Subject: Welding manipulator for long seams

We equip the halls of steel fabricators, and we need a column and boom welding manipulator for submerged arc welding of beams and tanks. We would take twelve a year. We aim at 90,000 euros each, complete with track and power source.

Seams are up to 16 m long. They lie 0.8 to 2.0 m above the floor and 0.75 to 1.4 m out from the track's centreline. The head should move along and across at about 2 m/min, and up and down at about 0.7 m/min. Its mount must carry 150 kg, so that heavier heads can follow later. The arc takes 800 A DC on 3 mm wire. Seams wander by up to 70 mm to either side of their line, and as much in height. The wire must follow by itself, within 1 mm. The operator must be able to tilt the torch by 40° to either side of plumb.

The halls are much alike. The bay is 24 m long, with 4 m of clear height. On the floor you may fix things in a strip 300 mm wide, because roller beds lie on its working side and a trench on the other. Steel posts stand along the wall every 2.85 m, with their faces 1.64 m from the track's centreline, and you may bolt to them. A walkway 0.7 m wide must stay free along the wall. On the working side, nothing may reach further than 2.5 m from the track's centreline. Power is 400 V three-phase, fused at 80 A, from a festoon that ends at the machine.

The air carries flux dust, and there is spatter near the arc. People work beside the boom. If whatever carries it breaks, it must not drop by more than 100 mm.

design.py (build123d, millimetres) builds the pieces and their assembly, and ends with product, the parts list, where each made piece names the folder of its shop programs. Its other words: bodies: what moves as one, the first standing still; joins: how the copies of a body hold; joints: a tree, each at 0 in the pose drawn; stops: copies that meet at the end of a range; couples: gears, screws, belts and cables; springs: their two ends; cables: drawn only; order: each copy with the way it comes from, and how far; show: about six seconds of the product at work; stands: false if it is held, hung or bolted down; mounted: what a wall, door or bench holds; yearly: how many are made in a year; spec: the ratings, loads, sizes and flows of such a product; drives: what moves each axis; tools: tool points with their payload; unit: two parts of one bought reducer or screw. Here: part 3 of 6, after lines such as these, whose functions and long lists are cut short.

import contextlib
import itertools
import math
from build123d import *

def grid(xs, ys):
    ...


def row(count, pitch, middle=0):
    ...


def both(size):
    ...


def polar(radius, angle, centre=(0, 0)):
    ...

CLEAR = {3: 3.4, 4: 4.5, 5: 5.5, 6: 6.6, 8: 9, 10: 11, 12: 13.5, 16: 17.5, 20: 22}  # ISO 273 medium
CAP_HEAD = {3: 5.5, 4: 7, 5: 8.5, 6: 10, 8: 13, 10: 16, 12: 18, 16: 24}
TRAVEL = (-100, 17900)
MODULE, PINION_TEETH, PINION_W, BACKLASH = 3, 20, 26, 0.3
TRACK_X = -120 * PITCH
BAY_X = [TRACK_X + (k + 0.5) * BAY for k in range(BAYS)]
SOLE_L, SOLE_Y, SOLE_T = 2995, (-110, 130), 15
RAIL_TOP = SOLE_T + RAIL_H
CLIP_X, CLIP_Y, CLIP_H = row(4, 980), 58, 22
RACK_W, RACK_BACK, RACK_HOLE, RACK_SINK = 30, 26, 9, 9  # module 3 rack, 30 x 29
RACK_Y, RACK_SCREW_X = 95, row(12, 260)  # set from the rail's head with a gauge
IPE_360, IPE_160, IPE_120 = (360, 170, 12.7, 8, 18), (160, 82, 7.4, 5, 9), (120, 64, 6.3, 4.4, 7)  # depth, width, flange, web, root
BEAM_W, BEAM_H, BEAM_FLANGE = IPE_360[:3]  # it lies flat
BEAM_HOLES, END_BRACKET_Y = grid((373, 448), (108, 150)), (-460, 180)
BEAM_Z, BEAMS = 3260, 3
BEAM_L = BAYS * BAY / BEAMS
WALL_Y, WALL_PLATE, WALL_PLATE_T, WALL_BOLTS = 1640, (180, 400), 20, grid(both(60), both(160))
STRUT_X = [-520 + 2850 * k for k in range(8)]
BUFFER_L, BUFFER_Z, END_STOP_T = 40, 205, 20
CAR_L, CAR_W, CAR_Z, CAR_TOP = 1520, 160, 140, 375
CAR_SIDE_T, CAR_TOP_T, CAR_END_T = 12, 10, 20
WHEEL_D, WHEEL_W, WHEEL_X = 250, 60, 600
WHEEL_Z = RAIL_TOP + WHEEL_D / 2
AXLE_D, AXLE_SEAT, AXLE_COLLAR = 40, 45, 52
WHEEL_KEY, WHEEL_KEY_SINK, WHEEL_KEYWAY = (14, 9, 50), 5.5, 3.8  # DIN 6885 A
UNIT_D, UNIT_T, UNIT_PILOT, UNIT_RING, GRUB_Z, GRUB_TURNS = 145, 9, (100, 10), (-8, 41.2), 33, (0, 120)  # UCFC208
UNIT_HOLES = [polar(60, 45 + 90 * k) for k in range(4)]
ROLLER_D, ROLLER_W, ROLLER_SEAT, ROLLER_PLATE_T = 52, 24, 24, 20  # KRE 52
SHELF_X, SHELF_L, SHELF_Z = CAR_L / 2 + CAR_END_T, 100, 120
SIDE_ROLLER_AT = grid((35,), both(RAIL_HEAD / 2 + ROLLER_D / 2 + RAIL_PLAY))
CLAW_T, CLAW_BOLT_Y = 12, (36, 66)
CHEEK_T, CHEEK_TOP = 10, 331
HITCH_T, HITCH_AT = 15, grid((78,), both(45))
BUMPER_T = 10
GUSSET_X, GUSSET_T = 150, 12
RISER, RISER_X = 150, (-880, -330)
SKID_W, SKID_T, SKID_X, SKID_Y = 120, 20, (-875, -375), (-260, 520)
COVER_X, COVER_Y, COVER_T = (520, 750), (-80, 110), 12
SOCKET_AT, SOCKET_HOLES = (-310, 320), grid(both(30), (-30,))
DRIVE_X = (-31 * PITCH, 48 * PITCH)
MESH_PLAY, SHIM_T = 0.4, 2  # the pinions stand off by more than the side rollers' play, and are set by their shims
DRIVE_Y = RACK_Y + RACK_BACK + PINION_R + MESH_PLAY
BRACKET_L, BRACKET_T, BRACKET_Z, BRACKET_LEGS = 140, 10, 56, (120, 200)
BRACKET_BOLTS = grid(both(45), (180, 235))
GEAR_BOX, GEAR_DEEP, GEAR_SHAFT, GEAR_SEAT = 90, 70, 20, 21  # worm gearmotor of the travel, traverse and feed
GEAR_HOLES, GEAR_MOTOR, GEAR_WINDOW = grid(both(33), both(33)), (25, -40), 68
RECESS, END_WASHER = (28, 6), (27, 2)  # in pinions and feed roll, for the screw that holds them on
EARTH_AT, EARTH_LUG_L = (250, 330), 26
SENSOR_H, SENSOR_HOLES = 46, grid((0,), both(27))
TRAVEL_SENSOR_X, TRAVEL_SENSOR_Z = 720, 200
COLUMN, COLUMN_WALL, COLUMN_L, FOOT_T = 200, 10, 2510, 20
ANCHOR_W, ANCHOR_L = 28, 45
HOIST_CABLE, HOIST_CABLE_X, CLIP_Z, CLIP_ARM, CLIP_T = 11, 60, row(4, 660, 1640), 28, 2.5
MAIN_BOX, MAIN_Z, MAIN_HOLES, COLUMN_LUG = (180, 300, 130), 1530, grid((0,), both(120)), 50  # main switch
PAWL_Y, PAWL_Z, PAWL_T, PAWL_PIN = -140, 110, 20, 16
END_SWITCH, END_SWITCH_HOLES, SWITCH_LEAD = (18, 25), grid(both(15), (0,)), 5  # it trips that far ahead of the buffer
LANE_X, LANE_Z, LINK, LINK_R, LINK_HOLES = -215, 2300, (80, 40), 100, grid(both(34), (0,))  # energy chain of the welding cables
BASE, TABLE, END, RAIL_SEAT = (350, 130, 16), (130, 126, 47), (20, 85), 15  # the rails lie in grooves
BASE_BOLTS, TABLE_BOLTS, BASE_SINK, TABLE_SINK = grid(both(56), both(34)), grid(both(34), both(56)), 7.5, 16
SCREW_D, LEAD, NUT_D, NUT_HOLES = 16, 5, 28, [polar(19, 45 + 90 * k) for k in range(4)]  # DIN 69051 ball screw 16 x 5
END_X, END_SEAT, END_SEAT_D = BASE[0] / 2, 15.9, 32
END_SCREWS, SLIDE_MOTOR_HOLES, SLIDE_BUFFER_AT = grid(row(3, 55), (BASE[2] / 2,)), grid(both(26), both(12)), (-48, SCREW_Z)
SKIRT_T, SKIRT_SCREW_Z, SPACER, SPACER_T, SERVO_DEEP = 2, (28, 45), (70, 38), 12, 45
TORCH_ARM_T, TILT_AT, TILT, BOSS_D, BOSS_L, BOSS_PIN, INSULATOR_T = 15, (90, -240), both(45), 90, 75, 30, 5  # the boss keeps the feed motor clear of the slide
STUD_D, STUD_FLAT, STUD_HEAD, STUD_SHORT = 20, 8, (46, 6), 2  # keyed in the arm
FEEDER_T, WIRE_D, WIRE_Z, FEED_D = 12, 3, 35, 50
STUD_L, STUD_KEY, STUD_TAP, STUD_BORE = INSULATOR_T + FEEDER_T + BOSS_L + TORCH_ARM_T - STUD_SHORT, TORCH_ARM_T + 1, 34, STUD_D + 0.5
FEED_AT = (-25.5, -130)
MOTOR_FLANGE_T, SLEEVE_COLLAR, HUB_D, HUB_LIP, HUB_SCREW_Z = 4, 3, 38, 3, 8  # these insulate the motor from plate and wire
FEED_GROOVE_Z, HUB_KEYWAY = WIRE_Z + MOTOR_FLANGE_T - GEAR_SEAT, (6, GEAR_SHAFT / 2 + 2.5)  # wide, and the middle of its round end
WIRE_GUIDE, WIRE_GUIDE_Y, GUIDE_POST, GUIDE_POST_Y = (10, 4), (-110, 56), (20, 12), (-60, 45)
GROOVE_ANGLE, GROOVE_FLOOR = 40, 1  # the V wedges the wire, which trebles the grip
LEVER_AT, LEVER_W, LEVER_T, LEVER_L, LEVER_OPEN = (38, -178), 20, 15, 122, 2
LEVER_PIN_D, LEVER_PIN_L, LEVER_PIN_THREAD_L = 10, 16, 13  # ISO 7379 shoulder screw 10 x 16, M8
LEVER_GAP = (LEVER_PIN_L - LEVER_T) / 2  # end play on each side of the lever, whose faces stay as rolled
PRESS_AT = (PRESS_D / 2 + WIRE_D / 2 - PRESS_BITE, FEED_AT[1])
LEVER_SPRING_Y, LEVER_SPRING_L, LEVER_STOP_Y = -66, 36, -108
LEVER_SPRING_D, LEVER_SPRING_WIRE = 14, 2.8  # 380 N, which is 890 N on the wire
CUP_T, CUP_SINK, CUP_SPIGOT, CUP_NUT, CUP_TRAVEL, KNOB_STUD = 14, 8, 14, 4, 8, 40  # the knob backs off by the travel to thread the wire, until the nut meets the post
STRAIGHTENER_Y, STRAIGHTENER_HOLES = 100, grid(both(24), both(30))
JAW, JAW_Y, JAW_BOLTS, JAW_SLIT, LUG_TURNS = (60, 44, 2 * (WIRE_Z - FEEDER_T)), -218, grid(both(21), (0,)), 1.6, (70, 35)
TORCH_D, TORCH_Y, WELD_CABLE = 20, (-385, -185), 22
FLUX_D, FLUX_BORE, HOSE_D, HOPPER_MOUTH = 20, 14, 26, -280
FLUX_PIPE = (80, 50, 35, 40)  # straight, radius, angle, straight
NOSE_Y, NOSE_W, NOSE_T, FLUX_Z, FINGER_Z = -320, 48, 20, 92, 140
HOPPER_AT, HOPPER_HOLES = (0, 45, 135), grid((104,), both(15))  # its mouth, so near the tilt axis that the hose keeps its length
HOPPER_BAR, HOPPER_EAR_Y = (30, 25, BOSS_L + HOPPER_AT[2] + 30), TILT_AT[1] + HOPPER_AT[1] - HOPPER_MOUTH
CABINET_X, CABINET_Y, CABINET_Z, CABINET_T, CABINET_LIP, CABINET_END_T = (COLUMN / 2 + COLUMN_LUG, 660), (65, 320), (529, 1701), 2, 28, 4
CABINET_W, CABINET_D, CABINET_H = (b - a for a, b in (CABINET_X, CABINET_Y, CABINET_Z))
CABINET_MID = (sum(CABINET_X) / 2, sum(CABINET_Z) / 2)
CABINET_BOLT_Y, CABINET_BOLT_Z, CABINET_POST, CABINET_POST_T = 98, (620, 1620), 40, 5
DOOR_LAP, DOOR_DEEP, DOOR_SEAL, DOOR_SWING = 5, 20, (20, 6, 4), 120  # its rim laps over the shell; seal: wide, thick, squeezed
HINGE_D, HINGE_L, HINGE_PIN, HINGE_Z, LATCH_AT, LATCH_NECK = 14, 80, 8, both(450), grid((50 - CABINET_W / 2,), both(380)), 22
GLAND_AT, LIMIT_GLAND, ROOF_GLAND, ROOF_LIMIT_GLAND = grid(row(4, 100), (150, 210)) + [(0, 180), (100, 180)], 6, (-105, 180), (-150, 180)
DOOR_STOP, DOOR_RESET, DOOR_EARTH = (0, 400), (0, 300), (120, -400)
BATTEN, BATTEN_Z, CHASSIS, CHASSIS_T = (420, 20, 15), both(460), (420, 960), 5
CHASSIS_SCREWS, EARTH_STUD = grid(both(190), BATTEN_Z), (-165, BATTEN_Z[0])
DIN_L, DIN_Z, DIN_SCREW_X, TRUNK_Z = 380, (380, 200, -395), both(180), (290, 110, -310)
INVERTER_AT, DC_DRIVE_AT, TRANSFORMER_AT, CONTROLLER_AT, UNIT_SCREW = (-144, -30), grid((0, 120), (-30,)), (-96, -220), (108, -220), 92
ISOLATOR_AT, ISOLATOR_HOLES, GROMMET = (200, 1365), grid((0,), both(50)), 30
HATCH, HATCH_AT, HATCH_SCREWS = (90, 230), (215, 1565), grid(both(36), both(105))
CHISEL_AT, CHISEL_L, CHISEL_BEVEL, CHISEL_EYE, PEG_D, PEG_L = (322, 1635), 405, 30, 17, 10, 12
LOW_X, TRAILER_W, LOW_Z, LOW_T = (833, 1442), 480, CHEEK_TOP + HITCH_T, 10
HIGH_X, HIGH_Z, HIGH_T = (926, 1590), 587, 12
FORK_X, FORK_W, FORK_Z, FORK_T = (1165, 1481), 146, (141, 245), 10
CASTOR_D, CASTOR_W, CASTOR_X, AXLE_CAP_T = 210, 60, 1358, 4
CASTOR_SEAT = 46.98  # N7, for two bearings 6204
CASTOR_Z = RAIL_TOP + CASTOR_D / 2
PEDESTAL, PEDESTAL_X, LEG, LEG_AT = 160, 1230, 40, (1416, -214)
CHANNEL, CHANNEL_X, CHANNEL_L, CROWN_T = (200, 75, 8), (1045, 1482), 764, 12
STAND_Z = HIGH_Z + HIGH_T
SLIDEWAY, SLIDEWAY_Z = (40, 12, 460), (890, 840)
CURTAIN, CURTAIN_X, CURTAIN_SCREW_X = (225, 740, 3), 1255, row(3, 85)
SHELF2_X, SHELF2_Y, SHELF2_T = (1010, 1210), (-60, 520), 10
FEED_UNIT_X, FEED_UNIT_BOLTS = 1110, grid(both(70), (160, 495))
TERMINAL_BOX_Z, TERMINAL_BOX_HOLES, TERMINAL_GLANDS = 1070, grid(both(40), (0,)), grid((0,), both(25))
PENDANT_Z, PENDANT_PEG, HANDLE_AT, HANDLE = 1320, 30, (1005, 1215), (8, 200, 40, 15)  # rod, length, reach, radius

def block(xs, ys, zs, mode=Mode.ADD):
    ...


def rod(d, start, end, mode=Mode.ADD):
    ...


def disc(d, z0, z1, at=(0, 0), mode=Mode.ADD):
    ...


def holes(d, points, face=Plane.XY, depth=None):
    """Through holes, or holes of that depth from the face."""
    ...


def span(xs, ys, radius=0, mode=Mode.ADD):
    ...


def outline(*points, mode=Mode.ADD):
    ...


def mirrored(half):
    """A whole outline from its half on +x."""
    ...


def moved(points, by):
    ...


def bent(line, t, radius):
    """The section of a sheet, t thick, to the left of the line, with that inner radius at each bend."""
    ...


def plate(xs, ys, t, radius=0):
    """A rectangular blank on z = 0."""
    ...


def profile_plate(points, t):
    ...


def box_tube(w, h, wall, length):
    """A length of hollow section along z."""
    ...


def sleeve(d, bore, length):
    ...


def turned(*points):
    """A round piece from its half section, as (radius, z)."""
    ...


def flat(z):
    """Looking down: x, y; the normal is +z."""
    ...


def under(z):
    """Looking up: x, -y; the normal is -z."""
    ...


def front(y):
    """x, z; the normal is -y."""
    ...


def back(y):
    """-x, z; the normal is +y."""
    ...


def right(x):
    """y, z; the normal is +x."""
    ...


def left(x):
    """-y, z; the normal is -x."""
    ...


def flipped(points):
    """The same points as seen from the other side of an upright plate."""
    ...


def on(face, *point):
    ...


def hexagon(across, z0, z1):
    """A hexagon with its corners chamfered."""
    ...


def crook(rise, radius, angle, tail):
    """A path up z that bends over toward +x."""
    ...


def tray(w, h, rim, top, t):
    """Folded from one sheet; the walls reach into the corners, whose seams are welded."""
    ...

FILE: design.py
def make_ball_screw():
    """Along z from the middle of the stroke."""
    seat = END_X + END[0] - END_SEAT
    drive = END_X + END[0] + SPACER_T
    with BuildPart() as screw:
        add(turned((0, -seat - 15), (6.005, -seat - 15), (6.005, -seat - 5.5), (SCREW_D / 2, -seat - 5.5), (SCREW_D / 2, seat), (6, seat), (6, seat + 27), (4.98, seat + 27), (4.98, drive + 40), (0, drive + 40)))
        block((4, 6), both(6), (drive - 0.5, drive + 40), mode=Mode.SUBTRACT)  # flat for the gearmotor
    return screw.part


def make_ball_nut():
    """Its flange seats on z = 0."""
    with BuildPart() as nut:
        disc(48, 0, 10)
        block(both(24), both(19.5), (0, 10), mode=Mode.INTERSECT)
        disc(NUT_D, -40, 0)
        holes(CLEAR[5], NUT_HOLES)
        holes(SCREW_D + 0.1, [(0, 0)])
    return nut.part


def make_lock_nut():
    with BuildPart() as nut:
        add(turned((6, 0), (9, 0), (11, 1.5), (11, 8), (6, 8)))
        with PolarLocations(11, 4):
            Box(3, 3, 20, mode=Mode.SUBTRACT)
    return nut.part


def make_servo_case():
    """Worm gearbox with a hollow shaft about z; motor and encoder point to -x."""
    with BuildPart() as case:
        add(plate(both(36), both(36), SERVO_DEEP, 8))
        rod(50, (-33, 12, 38), (-50, 12, 38))
        rod(72, (-50, 12, 38), (-175, 12, 38))
        rod(54, (-175, 12, 38), (-205, 12, 38))
        holes(CLEAR[5], SLIDE_MOTOR_HOLES)
        holes(18.08, [(0, 0)])
        disc(44, 17.9, 36.1, mode=Mode.SUBTRACT)  # room of the worm wheel
    return case.part


def make_servo_shaft():
    with BuildPart() as shaft:
        disc(18, 0.5, SERVO_DEEP - 0.5)
        disc(42, 18, 36)  # worm wheel
        with BuildSketch():
            Circle(5)
            span((4.02, 6), both(6), mode=Mode.SUBTRACT)
        extrude(amount=SERVO_DEEP, mode=Mode.SUBTRACT)
    return shaft.part


# ---- Welding head
def make_torch_arm():
    (x, y), w, r = TILT_AT, BASE[1] / 2, BOSS_D / 2
    with BuildPart() as arm:
        with BuildSketch():
            outline((-w, HOPPER_EAR_Y + 8), (-w, -60), (x - r, y + 50), (x - r, y), (x + r, y), (x + r, y + 60), (w, -60), (w, HOPPER_EAR_Y + 8))
            with Locations(TILT_AT):
                Circle(r)
            add(Pos(*TILT_AT) * stud_section(0.2), mode=Mode.SUBTRACT)
        extrude(amount=TORCH_ARM_T)
        holes(CLEAR[6], BASE_BOLTS)
    return arm.part


def stud_section(play):
    with BuildSketch() as section:
        Circle(STUD_D / 2 + play)
        span((STUD_FLAT + play, STUD_D), both(STUD_D), mode=Mode.SUBTRACT)
    return section.sketch


def make_clamp_stud():
    """Its head, on z = 0, is wider than the feeder plate's hole; a bolt behind the arm draws it tight."""
    r, (head, high) = STUD_D / 2, STUD_HEAD
    with BuildPart() as stud:
        add(turned((0, -STUD_L), (r - 0.5, -STUD_L), (r, 0.5 - STUD_L), (r, 0), (head / 2, 0), (head / 2, high - 1), (head / 2 - 1, high), (0, high)))
        block((STUD_FLAT, r), both(r), (-STUD_L, STUD_KEY - STUD_L), mode=Mode.SUBTRACT)
        holes(12, [(0, 0)], under(-STUD_L), STUD_TAP)
    return stud.part


def make_hopper_bar():
    """The hopper's ear lies on y = 0."""
    with BuildPart() as bar:
        add(plate(both(HOPPER_BAR[0] / 2), (-HOPPER_BAR[1], 0), HOPPER_BAR[2]))
        holes(8, [(0, BOSS_L + HOPPER_AT[2] + z) for reach, z in HOPPER_HOLES], front(0))
    return bar.part


def make_flux_hopper():
    """Origin on its axis, level with the underside of its ear, which points to +x."""
    with BuildPart() as hopper:
        add(turned((FLUX_BORE / 2, HOPPER_MOUTH), (FLUX_D / 2, HOPPER_MOUTH), (FLUX_D / 2, -252), (14, -252), (14, -222), (85, -112), (85, 125), (89, 125), (89, 137), (20, 145), (20, 160), (0, 160),
                   (0, 135), (83, 127), (83, -111), (FLUX_BORE / 2, -222)))
        block((84, 122), both(30), (0, 6))
        holes(CLEAR[8], HOPPER_HOLES, depth=8)
        rod(10, (12, 0, -240), (55, 0, -240))  # lever of the flux valve
    return hopper.part


def make_tilt_boss():
    """Insulates the head from the boom and is the face of its friction clamp."""
    r, pin, top = BOSS_D / 2, BOSS_PIN / 2 - 0.3, BOSS_L + FEEDER_T - 0.5
    bore = STUD_BORE / 2
    return turned((bore, 0), (r - 1, 0), (r, 1), (r, BOSS_L), (pin, BOSS_L), (pin, top - 1), (pin - 1, top), (bore, top))


def make_insulating_washer():
    """A cup, in which the head of the clamp stud is sunk."""
    bore, seat, top = STUD_BORE / 2, STUD_HEAD[0] / 2 + 0.25, INSULATOR_T + STUD_HEAD[1] + 2
    return turned((bore, 0), (seat + 6, 0), (seat + 6, top), (seat, top), (seat, INSULATOR_T), (bore, INSULATOR_T))


def make_motor_flange():
    with BuildPart() as flange:
        add(plate(both(GEAR_BOX / 2 + 2), both(GEAR_BOX / 2 + 2), MOTOR_FLANGE_T, 8))
        holes(32, [(0, 0)])
        holes(CLEAR[6], GEAR_HOLES)
    return flange.part


def make_screw_sleeve():
    """Lines a hole of the gearbox from end to end; its collar stands on z = 0."""
    return turned((3.1, 0.2 - GEAR_DEEP), (4.4, 0.2 - GEAR_DEEP), (4.4, 0), (8, 0), (8, SLEEVE_COLLAR), (3.1, SLEEVE_COLLAR))


def make_guide_post():
    middle = WIRE_Z - FEEDER_T
    with BuildPart() as post:
        add(plate(both(GUIDE_POST[0] / 2), both(GUIDE_POST[1] / 2), middle + 14))
        holes(WIRE_GUIDE[0] + 0.2, [(0, middle)], front(0))
        holes(6, [(0, 0)], flat(middle + 14), 14)
    return post.part


def lever_stops():
    """The two screw heads that the lever's edges meet, shut and open."""
    reach, off = LEVER_STOP_Y - LEVER_AT[1], LEVER_W / 2 + CAP_HEAD[6] / 2
    return [(LEVER_AT[0] - off, LEVER_STOP_Y + 22), polar(off, -LEVER_OPEN, polar(reach, 90 - LEVER_OPEN, LEVER_AT))]


def make_feeder_plate():
    """Origin on the tilt axis; the wire runs down x = 0."""
    with BuildPart() as feeder:
        with BuildSketch() as shape:
            outline((-38, 148), (-38, 30), (-78, -70), (-78, -185), (-38, -246), (38, -246), (128, -130), (128, -45), (38, 30), (38, 148))
            fillet(shape.vertices(), 10)
        extrude(amount=FEEDER_T)
        holes(BOSS_PIN, [(0, 0)])
        holes(FEED_D + 4, [FEED_AT])
        holes(8, [LEVER_AT, *moved(JAW_BOLTS, (0, JAW_Y))])
        holes(6, [*moved(GEAR_HOLES, FEED_AT), *lever_stops(), *moved(STRAIGHTENER_HOLES, (0, STRAIGHTENER_Y))])
    return feeder.part


def make_spring_post():
    with BuildPart() as post:
        add(plate((0, 12), both(10), 18))
        holes(8, [(0, LEVER_GAP + LEVER_T / 2)], left(0))
    return post.part


def make_pressure_lever():
    """Origin on its pivot."""
    roll = (PRESS_AT[0] - LEVER_AT[0], PRESS_AT[1] - LEVER_AT[1])
    with BuildPart() as lever:
        with BuildSketch():
            span(both(LEVER_W / 2), (0, LEVER_L))
            span((roll[0], 0), (roll[1] - 11, roll[1] + 11))
            with Locations((0, 0), roll):
                Circle(11)
        extrude(amount=LEVER_T)
        holes(LEVER_PIN_D, [(0, 0)])
        holes(8, [roll])
        holes(4, [(LEVER_SPRING_Y - LEVER_AT[1], LEVER_T / 2)], right(LEVER_W / 2), 12)
    return lever.part


def make_lever_spring():
    return sleeve(LEVER_SPRING_D, LEVER_SPRING_D - 2 * LEVER_SPRING_WIRE, LEVER_SPRING_L)


def make_spring_cup():
    """Its spigot stands in the spring; it is screwed on the knob's stud and locked by a nut."""
    r = LEVER_SPRING_D / 2
    with BuildPart() as cup:
        add(turned((0, -CUP_SPIGOT), (3, -CUP_SPIGOT), (4, 1 - CUP_SPIGOT), (4, 0), (r, 0), (r, CUP_T), (0, CUP_T)))
        holes(8, [(0, 0)], flat(CUP_T), CUP_SINK + 4)
    return cup.part


def make_roll_bush():
    """Carries the pressure roll, a 6200 bearing, in the wire's plane."""
    high = WIRE_Z - 4.5 - FEEDER_T - LEVER_T - LEVER_GAP
    return turned((4.1, 0), (8, 0), (8, high), (5.005, high), (5.005, high + 8.5), (4.1, high + 8.5))


def wire_groove():
    """Radius of the V's floor, and its half widths there and at the rim."""
    half = math.radians(GROOVE_ANGLE / 2)
    apex = -FEED_AT[0] - WIRE_D / 2 / math.sin(half)
    return apex + GROOVE_FLOOR / 2 / math.tan(half), GROOVE_FLOOR / 2, (FEED_D / 2 - apex) * math.tan(half)


def make_roll_hub():
    """Insulates the feed roll from the motor's shaft."""
    r = HUB_D / 2 + 0.03
    with BuildPart() as hub:
        with BuildSketch():
            Circle(FEED_D / 2 - 2)
            Circle(GEAR_SHAFT / 2, mode=Mode.SUBTRACT)
            with Locations((HUB_KEYWAY[1] / 2, 0)):
                SlotCenterToCenter(HUB_KEYWAY[1], HUB_KEYWAY[0], mode=Mode.SUBTRACT)
        extrude(amount=PINION_W)
        add(turned((r, HUB_LIP), (FEED_D, HUB_LIP), (FEED_D, PINION_W), (r - 0.5, PINION_W), (r, PINION_W - 0.5)), mode=Mode.SUBTRACT)
        holes(RECESS[0], [(0, 0)], flat(PINION_W), RECESS[1])
        holes(4.2, [(0, HUB_SCREW_Z)], left(-r), 4)  # the roll's set screw stands in it
    return hub.part


def make_feed_roll():
    """In the frame of its hub."""
    (floor, narrow, wide), z, r = wire_groove(), FEED_GROOVE_Z, FEED_D / 2
    with BuildPart() as roll:
        add(turned((HUB_D / 2, HUB_LIP), (r, HUB_LIP), (r, z - wide), (floor, z - narrow), (floor, z + narrow), (r, z + wide), (r, PINION_W), (HUB_D / 2, PINION_W)))
        holes(4, [(0, HUB_SCREW_Z)], left(-r), r - HUB_D / 2 + 1)
    return roll.part


def make_straightener():
    with BuildPart() as unit:
        add(plate(both(32), both(42), 12, 4))
        for x, y in ((-13, -14), (13, 0), (-13, 14)):
            disc(9, 12, 30, (x, y * 1.1))
            disc(22, WIRE_Z - FEEDER_T - 4, WIRE_Z - FEEDER_T + 4, (x, y * 1.1))
        block((27, 32), both(9), (12, 30))
        rod(20, (32, 0, 21), (50, 0, 21))  # sets the middle roll
        holes(CLEAR[6], STRAIGHTENER_HOLES, depth=12)
    return unit.part


def make_contact_jaw():
    """A slit block; the bolt of one cable lug draws it shut on the contact tube, which lies along y."""
    with BuildPart() as jaw:
        add(plate(both(JAW[0] / 2), both(JAW[1] / 2), JAW[2]))
        holes(TORCH_D + 0.05, [(0, JAW[2] / 2)], front(0))
        holes(CLEAR[8], JAW_BOLTS)
        block((0, JAW[0]), both(JAW[1]), row(2, JAW_SLIT, JAW[2] / 2), mode=Mode.SUBTRACT)
    return jaw.part


def make_contact_tube():
    """Tapped M12 at z = 0 for the nozzle."""
    with BuildPart() as tube:
        add(sleeve(TORCH_D, 10, TORCH_Y[1] - TORCH_Y[0]))
        holes(12, [(0, 0)], depth=22)
    return tube.part


def make_nozzle():
    return turned((1.7, 4), (5, 12), (6, 12), (6, 0), (8.5, 0), (8.5, -14), (4, -32), (1.7, -32))


def make_cable_lug():
    with BuildPart() as lug:
        with BuildSketch():
            with Locations((0, 7)):
                SlotOverall(36, 22, rotation=90)
        extrude(amount=4)
        rod(18, (0, 16, 9), (0, 52, 9))
        holes(CLEAR[8], [(0, 0)], depth=5)
    return lug.part


def nose_bores():
    return ((0, TORCH_D), (FLUX_Z - WIRE_Z, FLUX_D), (FINGER_Z - WIRE_Z, 24))


def make_nose_clamp():
    """About the contact tube; carries flux pipe and sensor along +y."""
    with BuildPart() as clamp:
        add(plate(both(NOSE_W / 2), (-20, FINGER_Z - WIRE_Z + 24), NOSE_T, 8))
        for y, d in nose_bores():
            holes(d + 0.1, [(0, y)])
            holes(6, [(y, NOSE_T / 2)], right(NOSE_W / 2), NOSE_W / 2)
    return clamp.part


def make_flux_pipe():
    with BuildPart() as pipe:
        with BuildSketch():
            Circle(FLUX_D / 2)
            Circle(FLUX_BORE / 2, mode=Mode.SUBTRACT)
        sweep(path=crook(*FLUX_PIPE))
    return pipe.part


def make_seam_sensor():
    """The finger points down z and leans toward +x."""
    with BuildPart() as sensor:
        add(turned((0, -50), (7, -50), (12, -35), (12, 90), (0, 90)))
        rod(6, (0, 0, -44), (22, 0, -122))
    return sensor.part


# ---- Control cabinet; x from its middle, y from its front
def make_cabinet_shell():
    w, deep = CABINET_W / 2, CABINET_D
    line = [(CABINET_LIP - w, deep), (-w, deep), (-w, 0), (w, 0), (w, deep), (w - CABINET_LIP, deep)]
    with BuildPart() as shell:
        extrude(bent(line, CABINET_T, 2), CABINET_H / 2, both=True)
        heights = [z - CABINET_MID[1] for z in CABINET_BOLT_Z]
        holes(CLEAR[8], flipped(grid((CABINET_BOLT_Y - CABINET_Y[0],), heights)), left(-w), 5)
        holes(CLEAR[8], grid((CABINET_POST / 2,), heights), right(w), 5)
        holes(CLEAR[5], moved(ISOLATOR_HOLES, (ISOLATOR_AT[0] - CABINET_Y[0], ISOLATOR_AT[1] - CABINET_MID[1])), right(w), 5)
        holes(GROMMET, [(ISOLATOR_AT[0] - CABINET_Y[0], ISOLATOR_AT[1] - CABINET_MID[1])], right(w), 5)
        hatch = (HATCH_AT[0] - CABINET_Y[0], HATCH_AT[1] - CABINET_MID[1])
        holes(CLEAR[5], moved(HATCH_SCREWS, hatch), right(w), 5)
        with BuildSketch(right(w)):
            with Locations(hatch):
                RectangleRounded(HATCH[0] - 40, HATCH[1] - 40, 8)
        extrude(amount=-CABINET_T, mode=Mode.SUBTRACT)
        holes(8.2, [(CHISEL_AT[0] - CABINET_MID[0], CHISEL_AT[1] - CABINET_MID[1])], front(0), 5)
    return shell.part


def make_hatch_cover():
    with BuildPart() as cover:
        add(plate(*[both(size / 2) for size in HATCH], CABINET_T, 4))
        holes(CLEAR[5], HATCH_SCREWS)
    return cover.part


def make_door_sill():
    """Joins the shell's two lips, above and below, so that the seal bears all round."""
    return plate(both(CABINET_W / 2 - CABINET_LIP), both(CABINET_LIP / 2), CABINET_T)


def cabinet_end(glands, wide_glands=()):
    with BuildPart() as end:
        add(plate(both(CABINET_W / 2), (0, CABINET_D), CABINET_END_T, 4))
        holes(20, glands)
        for at in wide_glands:
            holes(25, [at])
    return end.part


def make_cabinet_roof():
    return cabinet_end([ROOF_LIMIT_GLAND], [ROOF_GLAND])


def make_gland_plate():
    return cabinet_end(GLAND_AT)


def make_cabinet_door():
    with BuildPart() as door:
        add(tray(CABINET_W + 2 * DOOR_LAP, CABINET_H + 2 * (CABINET_END_T + DOOR_LAP), 0, DOOR_DEEP, CABINET_T))
        holes(CLEAR[6], [DOOR_EARTH])
        holes(22.3, [DOOR_STOP, DOOR_RESET, *LATCH_AT])  # IEC 60947-5-1, 22 mm
    return door.part


def make_fixed_hinge():
    """About z, with the cabinet on +x; the post beside the pin stops the open door."""
    r, half = HINGE_D / 2, HINGE_L / 2
    with BuildPart() as hinge:
        disc(HINGE_D, -half, 0)
        disc(HINGE_PIN, 0, half - 10)
        block((3, r + DOOR_LAP), (-30, -2), (-half, 0))
        with Locations(Rot(0, 0, DOOR_SWING)):
            block((-3, 3), (0, 14), (-half, 0))
            block((-3, 3), (r + 0.5, 14), (0, 15))
    return hinge.part


def make_door_hinge():
    r, half = HINGE_D / 2, HINGE_L / 2
    with BuildPart() as hinge:
        disc(HINGE_D, 0, half)
        block((3, r), (0, 22), (0, half))
        disc(HINGE_PIN + 0.1, 0, half - 8, mode=Mode.SUBTRACT)
    return hinge.part


LATCH_GRIP = 2 * CABINET_T + DOOR_SEAL[2]  # from the door's face to the back of the shell's lip

def make_latch_housing():
    """A pocket in its flange lets the spindle turn by a quarter."""
    with BuildPart() as housing:
        disc(28, 0, 6)
        disc(LATCH_NECK, 0.1 - LATCH_GRIP, 0)
        holes(12.1, [(0, 0)])
        with BuildSketch(flat(2)):
            outline((-2, -2), (10, -2), (10, 10), (-2, 10))
            Circle(10, mode=Mode.INTERSECT)
        extrude(amount=4, mode=Mode.SUBTRACT)
    return housing.part


def make_latch_spindle():
    with BuildPart() as spindle:
        disc(12, -LATCH_GRIP, 6.1)
        block((0, 9), both(2), (2.2, 6.1))
        disc(26, 6.1, 10)
        block(both(22), both(3.5), (10, 30))  # wing
        block(both(4), both(4), (-LATCH_GRIP - 3.8, -LATCH_GRIP))
        holes(6, [(0, 0)], under(-LATCH_GRIP - 3.8), 13)
    return spindle.part


def make_latch_nut():
    with BuildPart() as nut:
        add(hexagon(27, 0, 5))
        Hole(LATCH_NECK / 2)
    return nut.part


def make_latch_tongue():
    """It reaches along -x; its face, z = 4, has a lead-in at both edges."""
    with BuildPart() as tongue:
        with BuildSketch(right(-36)):
            outline(*mirrored([(10, 0), (10, 1.5), (3, 4)]))
        extrude(amount=36)
        disc(20, 0, 4)
        block(both(4.02), both(4.02), (0, 4), mode=Mode.SUBTRACT)
    return tongue.part


def make_batten():
    with BuildPart() as batten:
        add(plate(both(BATTEN[0] / 2), both(BATTEN[1] / 2), BATTEN[2]))
        holes(6, {(x, 0) for x, z in (*CHASSIS_SCREWS, EARTH_STUD)})
    return batten.part


def unit_screws(at):
    return moved(grid((0,), both(UNIT_SCREW)), at)


def chassis_holes():
    return [*grid(DIN_SCREW_X, DIN_Z + TRUNK_Z), *[point for at in (INVERTER_AT, *DC_DRIVE_AT) for point in unit_screws(at)],
            *[point for at in (TRANSFORMER_AT, CONTROLLER_AT) for point in moved(grid(both(UNIT_SCREW), (0,)), at)]]


def make_chassis():
    with BuildPart() as chassis:
        add(plate(both(CHASSIS[0] / 2), both(CHASSIS[1] / 2), CHASSIS_T, 4))
        holes(CLEAR[6], [*CHASSIS_SCREWS, EARTH_STUD])
        holes(5, chassis_holes())
    return chassis.part


def make_din_rail():
    """EN 60715, 35 x 7.5."""
    with BuildPart() as rail:
        with BuildSketch(Plane.YZ):
            outline(*mirrored([(13.5, 0), (13.5, 6.5), (17.5, 6.5), (17.5, 7.5), (12.5, 7.5), (12.5, 1)]))
        extrude(amount=DIN_L / 2, both=True)
        holes(CLEAR[5], grid(DIN_SCREW_X, (0,)))
    return rail.part


def make_trunking():
    with BuildPart() as trunk:
        block(both(DIN_L / 2), both(20), (0, 60))
        block(both(DIN_L / 2), both(18), (2, 58), mode=Mode.SUBTRACT)
        with Locations(*[(x, 0, 34) for x in row(15, 24)]):
            Box(6, 44, 40, mode=Mode.SUBTRACT)
        holes(12, grid(DIN_SCREW_X, (0,)), flat(60), 4)
        holes(CLEAR[5], grid(DIN_SCREW_X, (0,)))
    return trunk.part


def make_din_device(poles, pitch, high, deep):
    """Switchgear that clips over the rail's lips, with a terminal screw at both ends of each pole."""
    w = poles * pitch / 2
    with BuildPart() as device:
        block(both(w), both(high / 2), (3, 0.65 * deep))
        block(both(w), both(high / 4), (3, deep))
        block(both(w), both(17.5), (6.5, 7.5), mode=Mode.SUBTRACT)
        block(both(w), both(17), (0, 6.5), mode=Mode.SUBTRACT)
        holes(min(6, 0.6 * pitch), grid(row(poles, pitch), both(0.38 * high)), flat(0.65 * deep), 6)
    return device.part


def make_drive_unit(width, deep):
    """A drive on a finned heat sink, with a lug above and below."""
    with BuildPart() as drive:
        add(plate(both(width / 2), both(UNIT_SCREW + 8), 4, 3))
        block(both(width / 2), both(UNIT_SCREW - 10), (4, deep))
        with Locations(*[(x, 0, 18) for x in row(int(width // 14), 12)]):
            Box(6, 2 * UNIT_SCREW - 20, 24, mode=Mode.SUBTRACT)
        block(both(width / 2 - 14), (10, 60), (deep, deep + 3))  # keypad
        holes(CLEAR[5], unit_screws((0, 0)))
    return drive.part


def make_transformer():
    with BuildPart() as transformer:
        add(plate(both(UNIT_SCREW + 10), both(45), 4, 3))
        block(both(75), both(35), (4, 130))
        with BuildSketch(flat(30)):
            RectangleRounded(96, 116, 18)
        extrude(amount=74)
        holes(CLEAR[5], grid(both(UNIT_SCREW), (0,)))
    return transformer.part


def make_controller():
    """With a lug at each side and a row of terminals along its lower edge."""
    with BuildPart() as controller:
        add(plate(both(UNIT_SCREW + 8), both(50), 4, 3))
        block(both(UNIT_SCREW - 8), both(50), (4, 45))
        block(both(UNIT_SCREW - 8), (-32, 50), (45, 75))
        holes(3, grid(row(32, 5), (-41,)), flat(45), 5)
        holes(CLEAR[5], grid(both(UNIT_SCREW), (0,)))
    return controller.part


def make_isolator():
    with BuildPart() as isolator:
        add(plate(both(38), both(72), 42, 5))
        disc(52, 42, 47)
        block(both(6), both(24), (47, 60))
        holes(5, ISOLATOR_HOLES, depth=12)
        disc(GROMMET + 14, 0, 6, mode=Mode.SUBTRACT)  # its leads come in here
    return isolator.part


def make_slag_chisel():
    """Hangs on a peg at the cabinet; origin in its eye."""
    with BuildPart() as chisel:
        with BuildSketch():
            outline((-18, 0), (-18, 45 - CHISEL_L), (-6, -CHISEL_L), (6, -CHISEL_L), (18, 45 - CHISEL_L), (18, 0))
            Circle(18)
        extrude(amount=5)
        with BuildSketch(Plane.YZ):
            outline((-CHISEL_L, 0), polar(12, CHISEL_BEVEL, (-CHISEL_L, 0)), (-CHISEL_L, 6))
        extrude(amount=20, both=True, mode=Mode.SUBTRACT)
        holes(CHISEL_EYE, [(0, 0)])
    return chisel.part


# ---- Towed stand
def make_low_deck():
    with BuildPart() as deck:
        add(plate((0, LOW_X[1] - LOW_X[0]), both(TRAILER_W / 2), LOW_T))
        holes(CLEAR[12], moved(HITCH_AT, (SHELF_X - LOW_X[0], 0)))
        holes(20, [(PEDESTAL_X - LOW_X[0], 0)])  # vents the pedestal
    return deck.part


def make_high_deck():
    length, w = HIGH_X[1] - HIGH_X[0], TRAILER_W / 2
    return profile_plate([(0, -w), (length - 105, -w), (length, 105 - w), (length, w), (0, w)], HIGH_T)


def make_fork_cheek():
    """Origin on the wheel's axis."""
    with BuildPart() as cheek:
        add(plate((FORK_X[0] + FORK_T - CASTOR_X, FORK_X[1] - FORK_T - CASTOR_X), (FORK_Z[0] - CASTOR_Z, FORK_Z[1] - CASTOR_Z + 10), FORK_T))
        holes(20.5, [(0, 0)])
    return cheek.part


def make_fork_hanger():
    return plate(both(FORK_W / 2), (0, LOW_Z - FORK_Z[0]), FORK_T)


def make_fork_nose():
    """Runs up the fork's end and slopes back to the deck; origin at its lower outer edge."""
    rise = LOW_Z - FORK_Z[0]
    with BuildPart() as nose:
        extrude(Plane.XZ * bent([(0, 0), (0, 135), (-42, rise)], FORK_T, 12), FORK_W / 2, both=True)
        holes(50, [(0, 60)], right(0), FORK_T + 1)
    return nose.part


def make_castor_wheel():
    r, w, seat = CASTOR_D / 2, CASTOR_W / 2, CASTOR_SEAT / 2
    return turned((seat + 1, -w), (r - 2, -w), (r, 2 - w), (r, w - 2), (r - 2, w), (seat + 1, w), (seat, w - 1), (seat, w - 14), (20, w - 14), (20, 14 - w), (seat, 14 - w), (seat, 1 - w))


def make_middle_spacer():
    return sleeve(28, 20.4, CASTOR_W - 28)


def make_side_spacer():
    return sleeve(28, 20.4, FORK_W / 2 - FORK_T - CASTOR_W / 2)


def make_axle_cap():
    return sleeve(70, 21, AXLE_CAP_T)


def make_pedestal():
    return box_tube(PEDESTAL, PEDESTAL, 6, HIGH_Z - LOW_Z - LOW_T)


def make_deck_leg():
    return box_tube(LEG, LEG, 3, HIGH_Z - LOW_Z - LOW_T)


def make_stand_gusset():
    return profile_plate([(0, 0), (120, 0), (120, 10), (10, 160), (0, 160)], 8)


def make_stand_channel():
    """Its back lies on the axis, its flanges point to +y."""
    w, h, wall = CHANNEL
    with BuildPart() as channel:
        with BuildSketch():
            span(both(w / 2), (0, h))
            span(both(w / 2 - wall), (wall, h), mode=Mode.SUBTRACT)
        extrude(amount=CHANNEL_L)
        holes(5, moved(TERMINAL_BOX_HOLES, (0, TERMINAL_BOX_Z - STAND_Z)), front(0))
        holes(8, [(0, PENDANT_Z - STAND_Z)], front(0))
        holes(20, moved(TERMINAL_GLANDS, (0, TERMINAL_BOX_Z - STAND_Z)), front(0))  # the cables enter the terminal box from behind
    return channel.part


def make_stand_handle():
    """Its two ends stand on z = 0."""
    d, length, reach, radius = HANDLE
    with BuildPart() as handle:
        with BuildLine(Plane.XZ) as path:
            FilletPolyline((0, 0), (0, reach), (length, reach), (length, 0), radius=radius)
        with BuildSketch():
            Circle(d / 2)
        sweep(path=path.wire())
    return handle.part


def make_pendant():
    """Origin in its eye."""
    # It hangs on a peg inside the stand's first channel, at hand from the working side
    with BuildPart() as pendant:
        add(Pos(0, 0, 19) * plate(both(18), (-40, 18), 10, 10))
        add(plate(both(36), (-330, -22), 48, 10))
        holes(CHISEL_EYE, [(0, 0)])
        disc(22, 48, 54, (0, -65))
        disc(40, 54, 66, (0, -65))  # stop
        for at in grid(both(17), row(3, 60, -200)):  # up, down; left, right; in, out
            disc(24, 48, 56, at)
        rod(20, (0, -330, 24), (0, -375, 24))
    return pendant.part


def make_slideway():
    return plate((0, SLIDEWAY[0]), (0, SLIDEWAY[1]), SLIDEWAY[2])


def make_crown_plate():
    with BuildPart() as crown:
        add(plate((CHANNEL_X[0] - CHANNEL[1] - CURTAIN_X, CHANNEL_X[1] + CHANNEL[1] - CURTAIN_X), both(CHANNEL[0] / 2), CROWN_T))
        holes(5, grid(CURTAIN_SCREW_X, (CROWN_T / 2,)), front(-CHANNEL[0] / 2), 16)
    return crown.part


def make_curtain():
    """Origin on its middle screw."""
    with BuildPart() as curtain:
        add(plate(both(CURTAIN[0] / 2), (9 - CURTAIN[1], 9), CURTAIN[2]))
        holes(CLEAR[5], grid(CURTAIN_SCREW_X, (0,)))
    return curtain.part


def make_curtain_strip():
    with BuildPart() as strip:
        add(plate(both(CURTAIN[0] / 2), both(9), 3))
        holes(CLEAR[5], grid(CURTAIN_SCREW_X, (0,)))
    return strip.part


def make_feeder_shelf():
    with BuildPart() as shelf:
        add(plate([x - FEED_UNIT_X for x in SHELF2_X], SHELF2_Y, SHELF2_T, 10))
        holes(CLEAR[8], FEED_UNIT_BOLTS)
    return shelf.part


def make_feed_unit_case():
    """Origin on the shelf, over the rail."""
    with BuildPart() as case:
        block(both(85), (135, 520), (0, 285))
        fillet(case.edges().filter_by(Axis.Y).group_by(Axis.Z)[-1], 8)
        block((85, 88), (175, 500), (150, 215))  # hinge strip of the side door
        holes(8, FEED_UNIT_BOLTS, depth=16)
    return case.part


def make_feed_unit_drive():
    """Feed motor, rolls and a level machine torch."""
    with BuildPart() as drive:
        block((-60, 60), (20, 135), (0, 95))
        rod(92, (60, 75, 60), (190, 75, 60))
        rod(60, (190, 75, 60), (215, 75, 60))
        block((-50, 40), (-20, 110), (95, 125))
        rod(40, (0, 60, 125), (0, 60, 175))
        rod(40, (10, 20, 24), (10, -70, 24))
        rod(18, (10, -70, 24), (10, -255, 24))
    return drive.part


# ---- Where every copy goes, in the order of assembly
UP, DOWN, OUT, IN, PLUS, MINUS = (0, 0, 1), (0, 0, -1), (0, -1, 0), (0, 1, 0), (1, 0, 0), (-1, 0, 0)
HERE, ABOUT = Location(), Rot(0, 0, 180)


def point(place, *at):
    return [round(v, 3) for v in (place * Pos(*at)).position] if at else [round(v, 3) for v in place.position]


def heading(place, way=UP):
    return [round(v, 5) + 0.0 for v in (place * Pos(*way)).position - place.position]


class Plan:
    """Collects the copies' places, their bodies, joins and joints, and the steps that put them together."""

    def __init__(self):
        self.places, self.bodies, self.joins, self.joints, self.steps = {}, {"runway": []}, [], [], [[]]
        self.body = "runway"

    def copy(self, piece, place, body=None):
        self.places.setdefault(piece, []).append(place)
        name = f"{piece}-{len(self.places[piece])}"
        self.bodies.setdefault(body or self.body, []).append(name)
        return name

    def step(self, names, way, travel, *then, **more):
        """It comes the last stretch from way; then: the moves that lead there, from the inside out."""
        route = {"path": [[travel * v for v in way], *map(list, then)]} if then else {"from": list(way), "travel": travel}
        self.steps[-1].append({"put": names, **route, **more})

    def join(self, name, how, *others):
        self.joins += [[name, other, how] for other in others]

    def put(self, piece, place, way=None, travel=60, body=None, **joins):
        """One copy, which comes from way (or along its own z) and is joined as the keywords say."""
        name = self.copy(piece, place, body)
        self.step([name], way or heading(place), travel)
        for how, others in joins.items():
            self.join(name, how, *([others] if isinstance(others, str) else others))
        return name

    def unit(self, place, way, travel, *parts):
        """The parts of one bought unit, each as (piece, body) or (piece, body, its place in the unit)."""
        names = [self.copy(piece, place * (at[0] if at else HERE), body) for piece, body, *at in parts]
        self.step(names, way, travel)
        return names

    def fasten(self, piece, face, points, travel=None, then=()):
        """Screws or nuts that bear on a face and come along its normal."""
        face = face.location if isinstance(face, Plane) else face
        names = [self.copy(piece, face * Pos(*at)) for at in points]
        self.step(names, heading(face), travel or float(piece.rpartition("x")[2]) + 2, *then)
        return names

    def joint(self, name, kind, place, axis=UP, on=None, **more):
        self.joints.append({"name": name, "type": kind, "on": on or self.body, "moves": more.pop("moves", name), "at": point(place), "axis": heading(place, axis), **more})

    @contextlib.contextmanager
    def group(self, name, way, travel, *then, **more):
        self.steps.append([])
        yield
        steps = self.steps.pop()
        self.steps[-1].append({"group": name, "steps": steps})
        self.step(["@" + name], way, travel, *then, **more)


plan = Plan()
put, fasten = plan.put, plan.fasten
FLIP = Rot(180, 0, 0)


def track_rollers(name, face, points):
    """Stud rollers on a plate, each with its nut and lock nut behind it."""
    for at in points:
        place = face * Pos(*at)
        body = f"{name} {sum(joint['name'].startswith(name) for joint in plan.joints) + 1}"
        plan.unit(place, heading(place), 45, ("Roller stud", None), ("Roller ring", body))
        plan.joint(body, "hinge", place * Pos(0, 0, ROLLER_W / 2))
        for z in (0, 10):
            fasten("Thin nut M20", place * Pos(0, 0, -ROLLER_PLATE_T - z) * FLIP, [(0, 0)], 23 - z)


def flanged_bearing(place, body, shaft_d):
    plan.unit(place, heading(place), 60, ("Bearing housing", None), ("Bearing insert", body))
    fasten("Bolt M12x25", place * Pos(0, 0, UNIT_T), UNIT_HOLES)
    for turn in GRUB_TURNS:
        put("Set screw M8x6", place * Rot(0, 0, turn) * on(right(shaft_d / 2 + 6), 0, GRUB_Z), travel=10, body=body)


def gearmotor(name, kind, place):
    plan.unit(place, heading(place, DOWN), 55, (f"{kind} case", None), (f"{kind} shaft", name))
    plan.joint(name, "hinge", place * Pos(0, 0, GEAR_SEAT))


def end_screw(name, place):
    """Holds the keyed wheel on a gearmotor's shaft."""
    floor = place * Pos(0, 0, GEAR_SEAT + PINION_W - RECESS[1])
    put("End washer", floor, travel=10, body=name)
    put("Button screw M6x12", floor * Pos(0, 0, END_WASHER[1]), travel=20, body=name)


def pinion_drive(name, place):
    with plan.group(f"{name} drive", heading(place, DOWN), 55):
        gearmotor(name, "Travel gearmotor", place)
        put("Pinion", place * Pos(0, 0, GEAR_SEAT), travel=30, body=name)
        end_screw(name, place)
    fasten("Cap screw M8x80", place * Pos(0, 0, -GEAR_DEEP) * FLIP, GEAR_HOLES)


def feed_drive(name, place):
    """No metal joins this motor to the live plate or to the wire."""
    seat, rear = place * Pos(0, 0, GEAR_SEAT), place * Pos(0, 0, -GEAR_DEEP) * FLIP
    with plan.group(f"{name} drive", heading(place, DOWN), 55):
        gearmotor(name, "Feed gearmotor", place)
        put("Motor flange", place, travel=50)
        with plan.group("feed roll", heading(place), 30):
            hub = put("Roll hub", seat, body=name)
            put("Feed roll", seat, travel=30, body=name, press=hub)
            put("Set screw M4x10", seat * on(left(-FEED_D / 2), 0, HUB_SCREW_Z), travel=12, body=name)
        end_screw(name, place)
        fasten("Screw sleeve", rear, GEAR_HOLES, GEAR_DEEP + 2)
    fasten("Cap screw M6x90", rear * Pos(0, 0, SLEEVE_COLLAR), GEAR_HOLES)


def end_switch(place):
    put("End switch", place, travel=30)
    fasten("Button screw M4x10", place * Pos(0, 0, 4), END_SWITCH_HOLES, 35)


def chain_end(place):
    put("Chain end", place, travel=10)
    fasten("Cap screw M5x50", place * Pos(0, 0, LINK[1]), LINK_HOLES)


def twin_clip(place, bolt):
    put("Twin cable clip", place, travel=30)
    fasten(bolt, place * Pos(0, 0, CLIP_T), [(0, 0)])


def earth_stud(place):
    put("Earth lug", place, travel=10)
    put("Spring washer M6", place * Pos(0, 0, 1.5), travel=10)
    fasten("Bolt M6x16", place * Pos(0, 0, 3.1), [(0, 0)])


def lay_runway():
    soles = [put("Sole plate", Pos(x, 0, 0)) for x in BAY_X]
    ends = (TRAVEL[0] - SHELF_X - SHELF_L - BUMPER_T - BUFFER_L, TRAVEL[1] + FORK_X[1] + BUFFER_L)
    rails = [put("Rail", Pos(x, 0, SOLE_T)) for x in BAY_X]
    for sole, x, face, flag in zip((soles[0], soles[-1]), ends, (right, left), (TRAVEL[0] - TRAVEL_SENSOR_X, TRAVEL[1] + TRAVEL_SENSOR_X)):
        put("End stop", on(face(x), 0, SOLE_T, -END_STOP_T), UP, 120, weld=sole)
        put("Limit flag", on(back(SOLE_Y[1]), -flag, 0), weld=sole)
        put("End buffer", on(face(x), 0, BUFFER_Z))
    put("Floor rack", Pos(TRACK_X, RACK_Y, SOLE_T))
    fasten("Cap screw M8x35", flat(SOLE_T + RACK_W - RACK_SINK), [(x + dx, RACK_Y + RACK_HOLE) for x in BAY_X for dx in RACK_SCREW_X], 45)
    for rail, x in zip(rails, BAY_X):
        clips = [plan.copy("Rail clip", Pos(x + dx, 0, SOLE_T) * turn) for dx in CLIP_X for turn in (HERE, ABOUT)]
        plan.step(clips, UP, 40)
        plan.join(rail, "clamp", *clips)
        fasten("Bolt M12x35", on(flat(SOLE_T + CLIP_H), x, 0), grid(CLIP_X, both(CLIP_Y)))


def hang_wall_beam():
    # On site the beam is up first, and the machine is run in at its open end before that end stop is welded on
    plan.body = "runway"
    for k in range(BEAMS):
        x0 = TRACK_X + k * BEAM_L
        with plan.group(f"wall beam {k + 1}", UP, 200):
            beam = put("Wall beam", Pos(x0, 0, BEAM_Z))
            for x in [x for x in STRUT_X if x0 < x < x0 + BEAM_L]:
                strut = put("Strut", on(right(x - IPE_160[1] / 2), BEAM_W / 2, BEAM_Z + BEAM_H / 2), IN, weld=beam)
                put("Wall plate", on(back(WALL_Y - WALL_PLATE_T), -x, BEAM_Z + BEAM_H / 2), weld=strut)
            if not k:
                put("End bracket", on(right(x0), END_BRACKET_Y[0], BEAM_Z + BEAM_H + IPE_120[0] / 2), UP, weld=beam)
        if k:
            plan.join(beam, "weld", f"Wall beam-{k}")


CARRIAGE_EARTH = on(back(CAR_W / 2), -EARTH_AT[0], EARTH_AT[1]) * ABOUT


def build_carriage():
    plan.body = "carriage"
    w = CAR_W / 2
    with plan.group("carriage", UP, 300):
        top = put("Carriage top", Pos(0, 0, CAR_TOP - CAR_TOP_T))
        sides = [put("Front side", front(CAR_SIDE_T - w).location, weld=top), put("Rear side", front(w).location, IN, weld=top)]
        put("Carriage bottom", Pos(0, 0, CAR_Z), DOWN, weld=sides)
        for turn in (HERE, ABOUT):
            end = put("Carriage end", turn * on(right(CAR_L / 2), 0, SHELF_Z), weld=[top, *sides])
            shelf = put("Roller shelf", turn * Pos(SHELF_X, 0, SHELF_Z), heading(turn, PLUS), weld=end)
            cheeks = [put("Cheek", turn * on(front(y), SHELF_X, SHELF_Z + ROLLER_PLATE_T), UP, weld=[end, shelf]) for y in (CHEEK_T - w, w)]
            if turn is HERE:
                put("Hitch plate", Pos(SHELF_X, 0, CHEEK_TOP), weld=[end, *cheeks])
            else:
                put("Bumper plate", on(left(-SHELF_X - SHELF_L), 0, BUFFER_Z), weld=cheeks)
        pad = put("Column pad", Pos(0, 0, CAR_TOP), weld=top)
        for turn, side in zip((ABOUT, HERE), sides):
            for x in both(GUSSET_X):
                put("Pad gusset", turn * on(right(x - GUSSET_T / 2), w, CAR_TOP), heading(turn, IN), weld=[pad, side])
        riser = put("Source riser", on(right(RISER_X[0]), 0, CAR_TOP + RISER / 2), UP, weld=top)
        for x in SKID_X:
            put("Skid", Pos(x, 0, CAR_TOP + RISER), weld=riser)
        cover = put("Wheel cover", Pos(WHEEL_X, 0, CAR_TOP), weld=top)
        put("Cabinet post", Pos(CABINET_X[1], CABINET_Y[0], CAR_TOP + COVER_T), weld=cover)
        for k, x in enumerate(both(WHEEL_X), 1):
            body, place = f"wheel {k}", on(back(0), -x, WHEEL_Z)
            put("Wheel", place, DOWN, 260, body)
            with plan.group(f"axle {k}", IN, 280):
                put("Axle", place, body=body)
                put("Wheel key", place * right(AXLE_SEAT / 2 - WHEEL_KEY_SINK).location * Rot(0, 0, 90), travel=12, body=body)
            put("Wheel sleeve", place * Pos(0, 0, -WHEEL_W / 2) * FLIP, travel=100, body=body)
            plan.joint(body, "hinge", place)
            for side in (on(front(-w), x, WHEEL_Z), on(back(w), -x, WHEEL_Z)):
                flanged_bearing(side, body, AXLE_D - 0.02)
        for turn in (HERE, ABOUT):
            track_rollers("side roller", turn * Pos(SHELF_X, 0, SHELF_Z) * FLIP, SIDE_ROLLER_AT)
        for k, x in enumerate(DRIVE_X, 1):
            put("Drive shim", on(back(w), -x, 0))
            with plan.group(f"travel drive {k}", IN, 100):
                put("Drive bracket", Pos(x, w + SHIM_T, BRACKET_Z))
                pinion_drive(f"travel pinion {k}", Pos(x, DRIVE_Y, BRACKET_Z + BRACKET_T) * Rot(0, 180, 0))
            fasten("Bolt M10x25", back(w + SHIM_T + BRACKET_T), flipped(moved(BRACKET_BOLTS, (x, 0))))
        for x in both(TRAVEL_SENSOR_X):
            put("Limit switch", on(back(w), x, TRAVEL_SENSOR_Z))
            fasten("Cap screw M5x16", on(back(w + 8), x, TRAVEL_SENSOR_Z), SENSOR_HOLES, 60)
        earth_stud(CARRIAGE_EARTH)
        put("Service socket", on(front(-w), *SOCKET_AT))
        fasten("Cap screw M5x16", on(front(-w - 6), *SOCKET_AT), SOCKET_HOLES)
    for turn in (HERE, ABOUT):
        for face in (right(SHELF_X + SHELF_L), left(SHELF_X + SHELF_L + CLAW_T)):
            put("Claw", turn * face.location, heading(turn * face.location, PLUS), 30)
        fasten("Bolt M10x30", turn * right(SHELF_X + SHELF_L + CLAW_T).location, [(side * y, SHELF_Z + ROLLER_PLATE_T / 2) for side in both(1) for y in CLAW_BOLT_Y])
    plan.joint("travel", "slide", Pos(0, 0, RAIL_TOP), PLUS, on="runway", moves="carriage", range=list(TRAVEL))


def chain_anchors(place):
    """Two anchors, bolted to the sides of an eye that is 20 thick; place: z along the bolt, from the eye's middle."""
    for z in (PAWL_T / 2, -PAWL_T / 2 - ANCHOR_W):
        put("Chain anchor", place * Pos(0, 0, z), UP, 30)
    fasten("Bolt M16x100", place * Pos(0, 0, PAWL_T / 2 + ANCHOR_W), [(0, 0)])
    fasten("Stop nut M16", place * Pos(0, 0, -PAWL_T / 2 - ANCHOR_W) * FLIP, [(0, 0)], 28)


MAIN_SWITCH = on(back(COLUMN / 2 + COLUMN_LUG), 0, MAIN_Z)
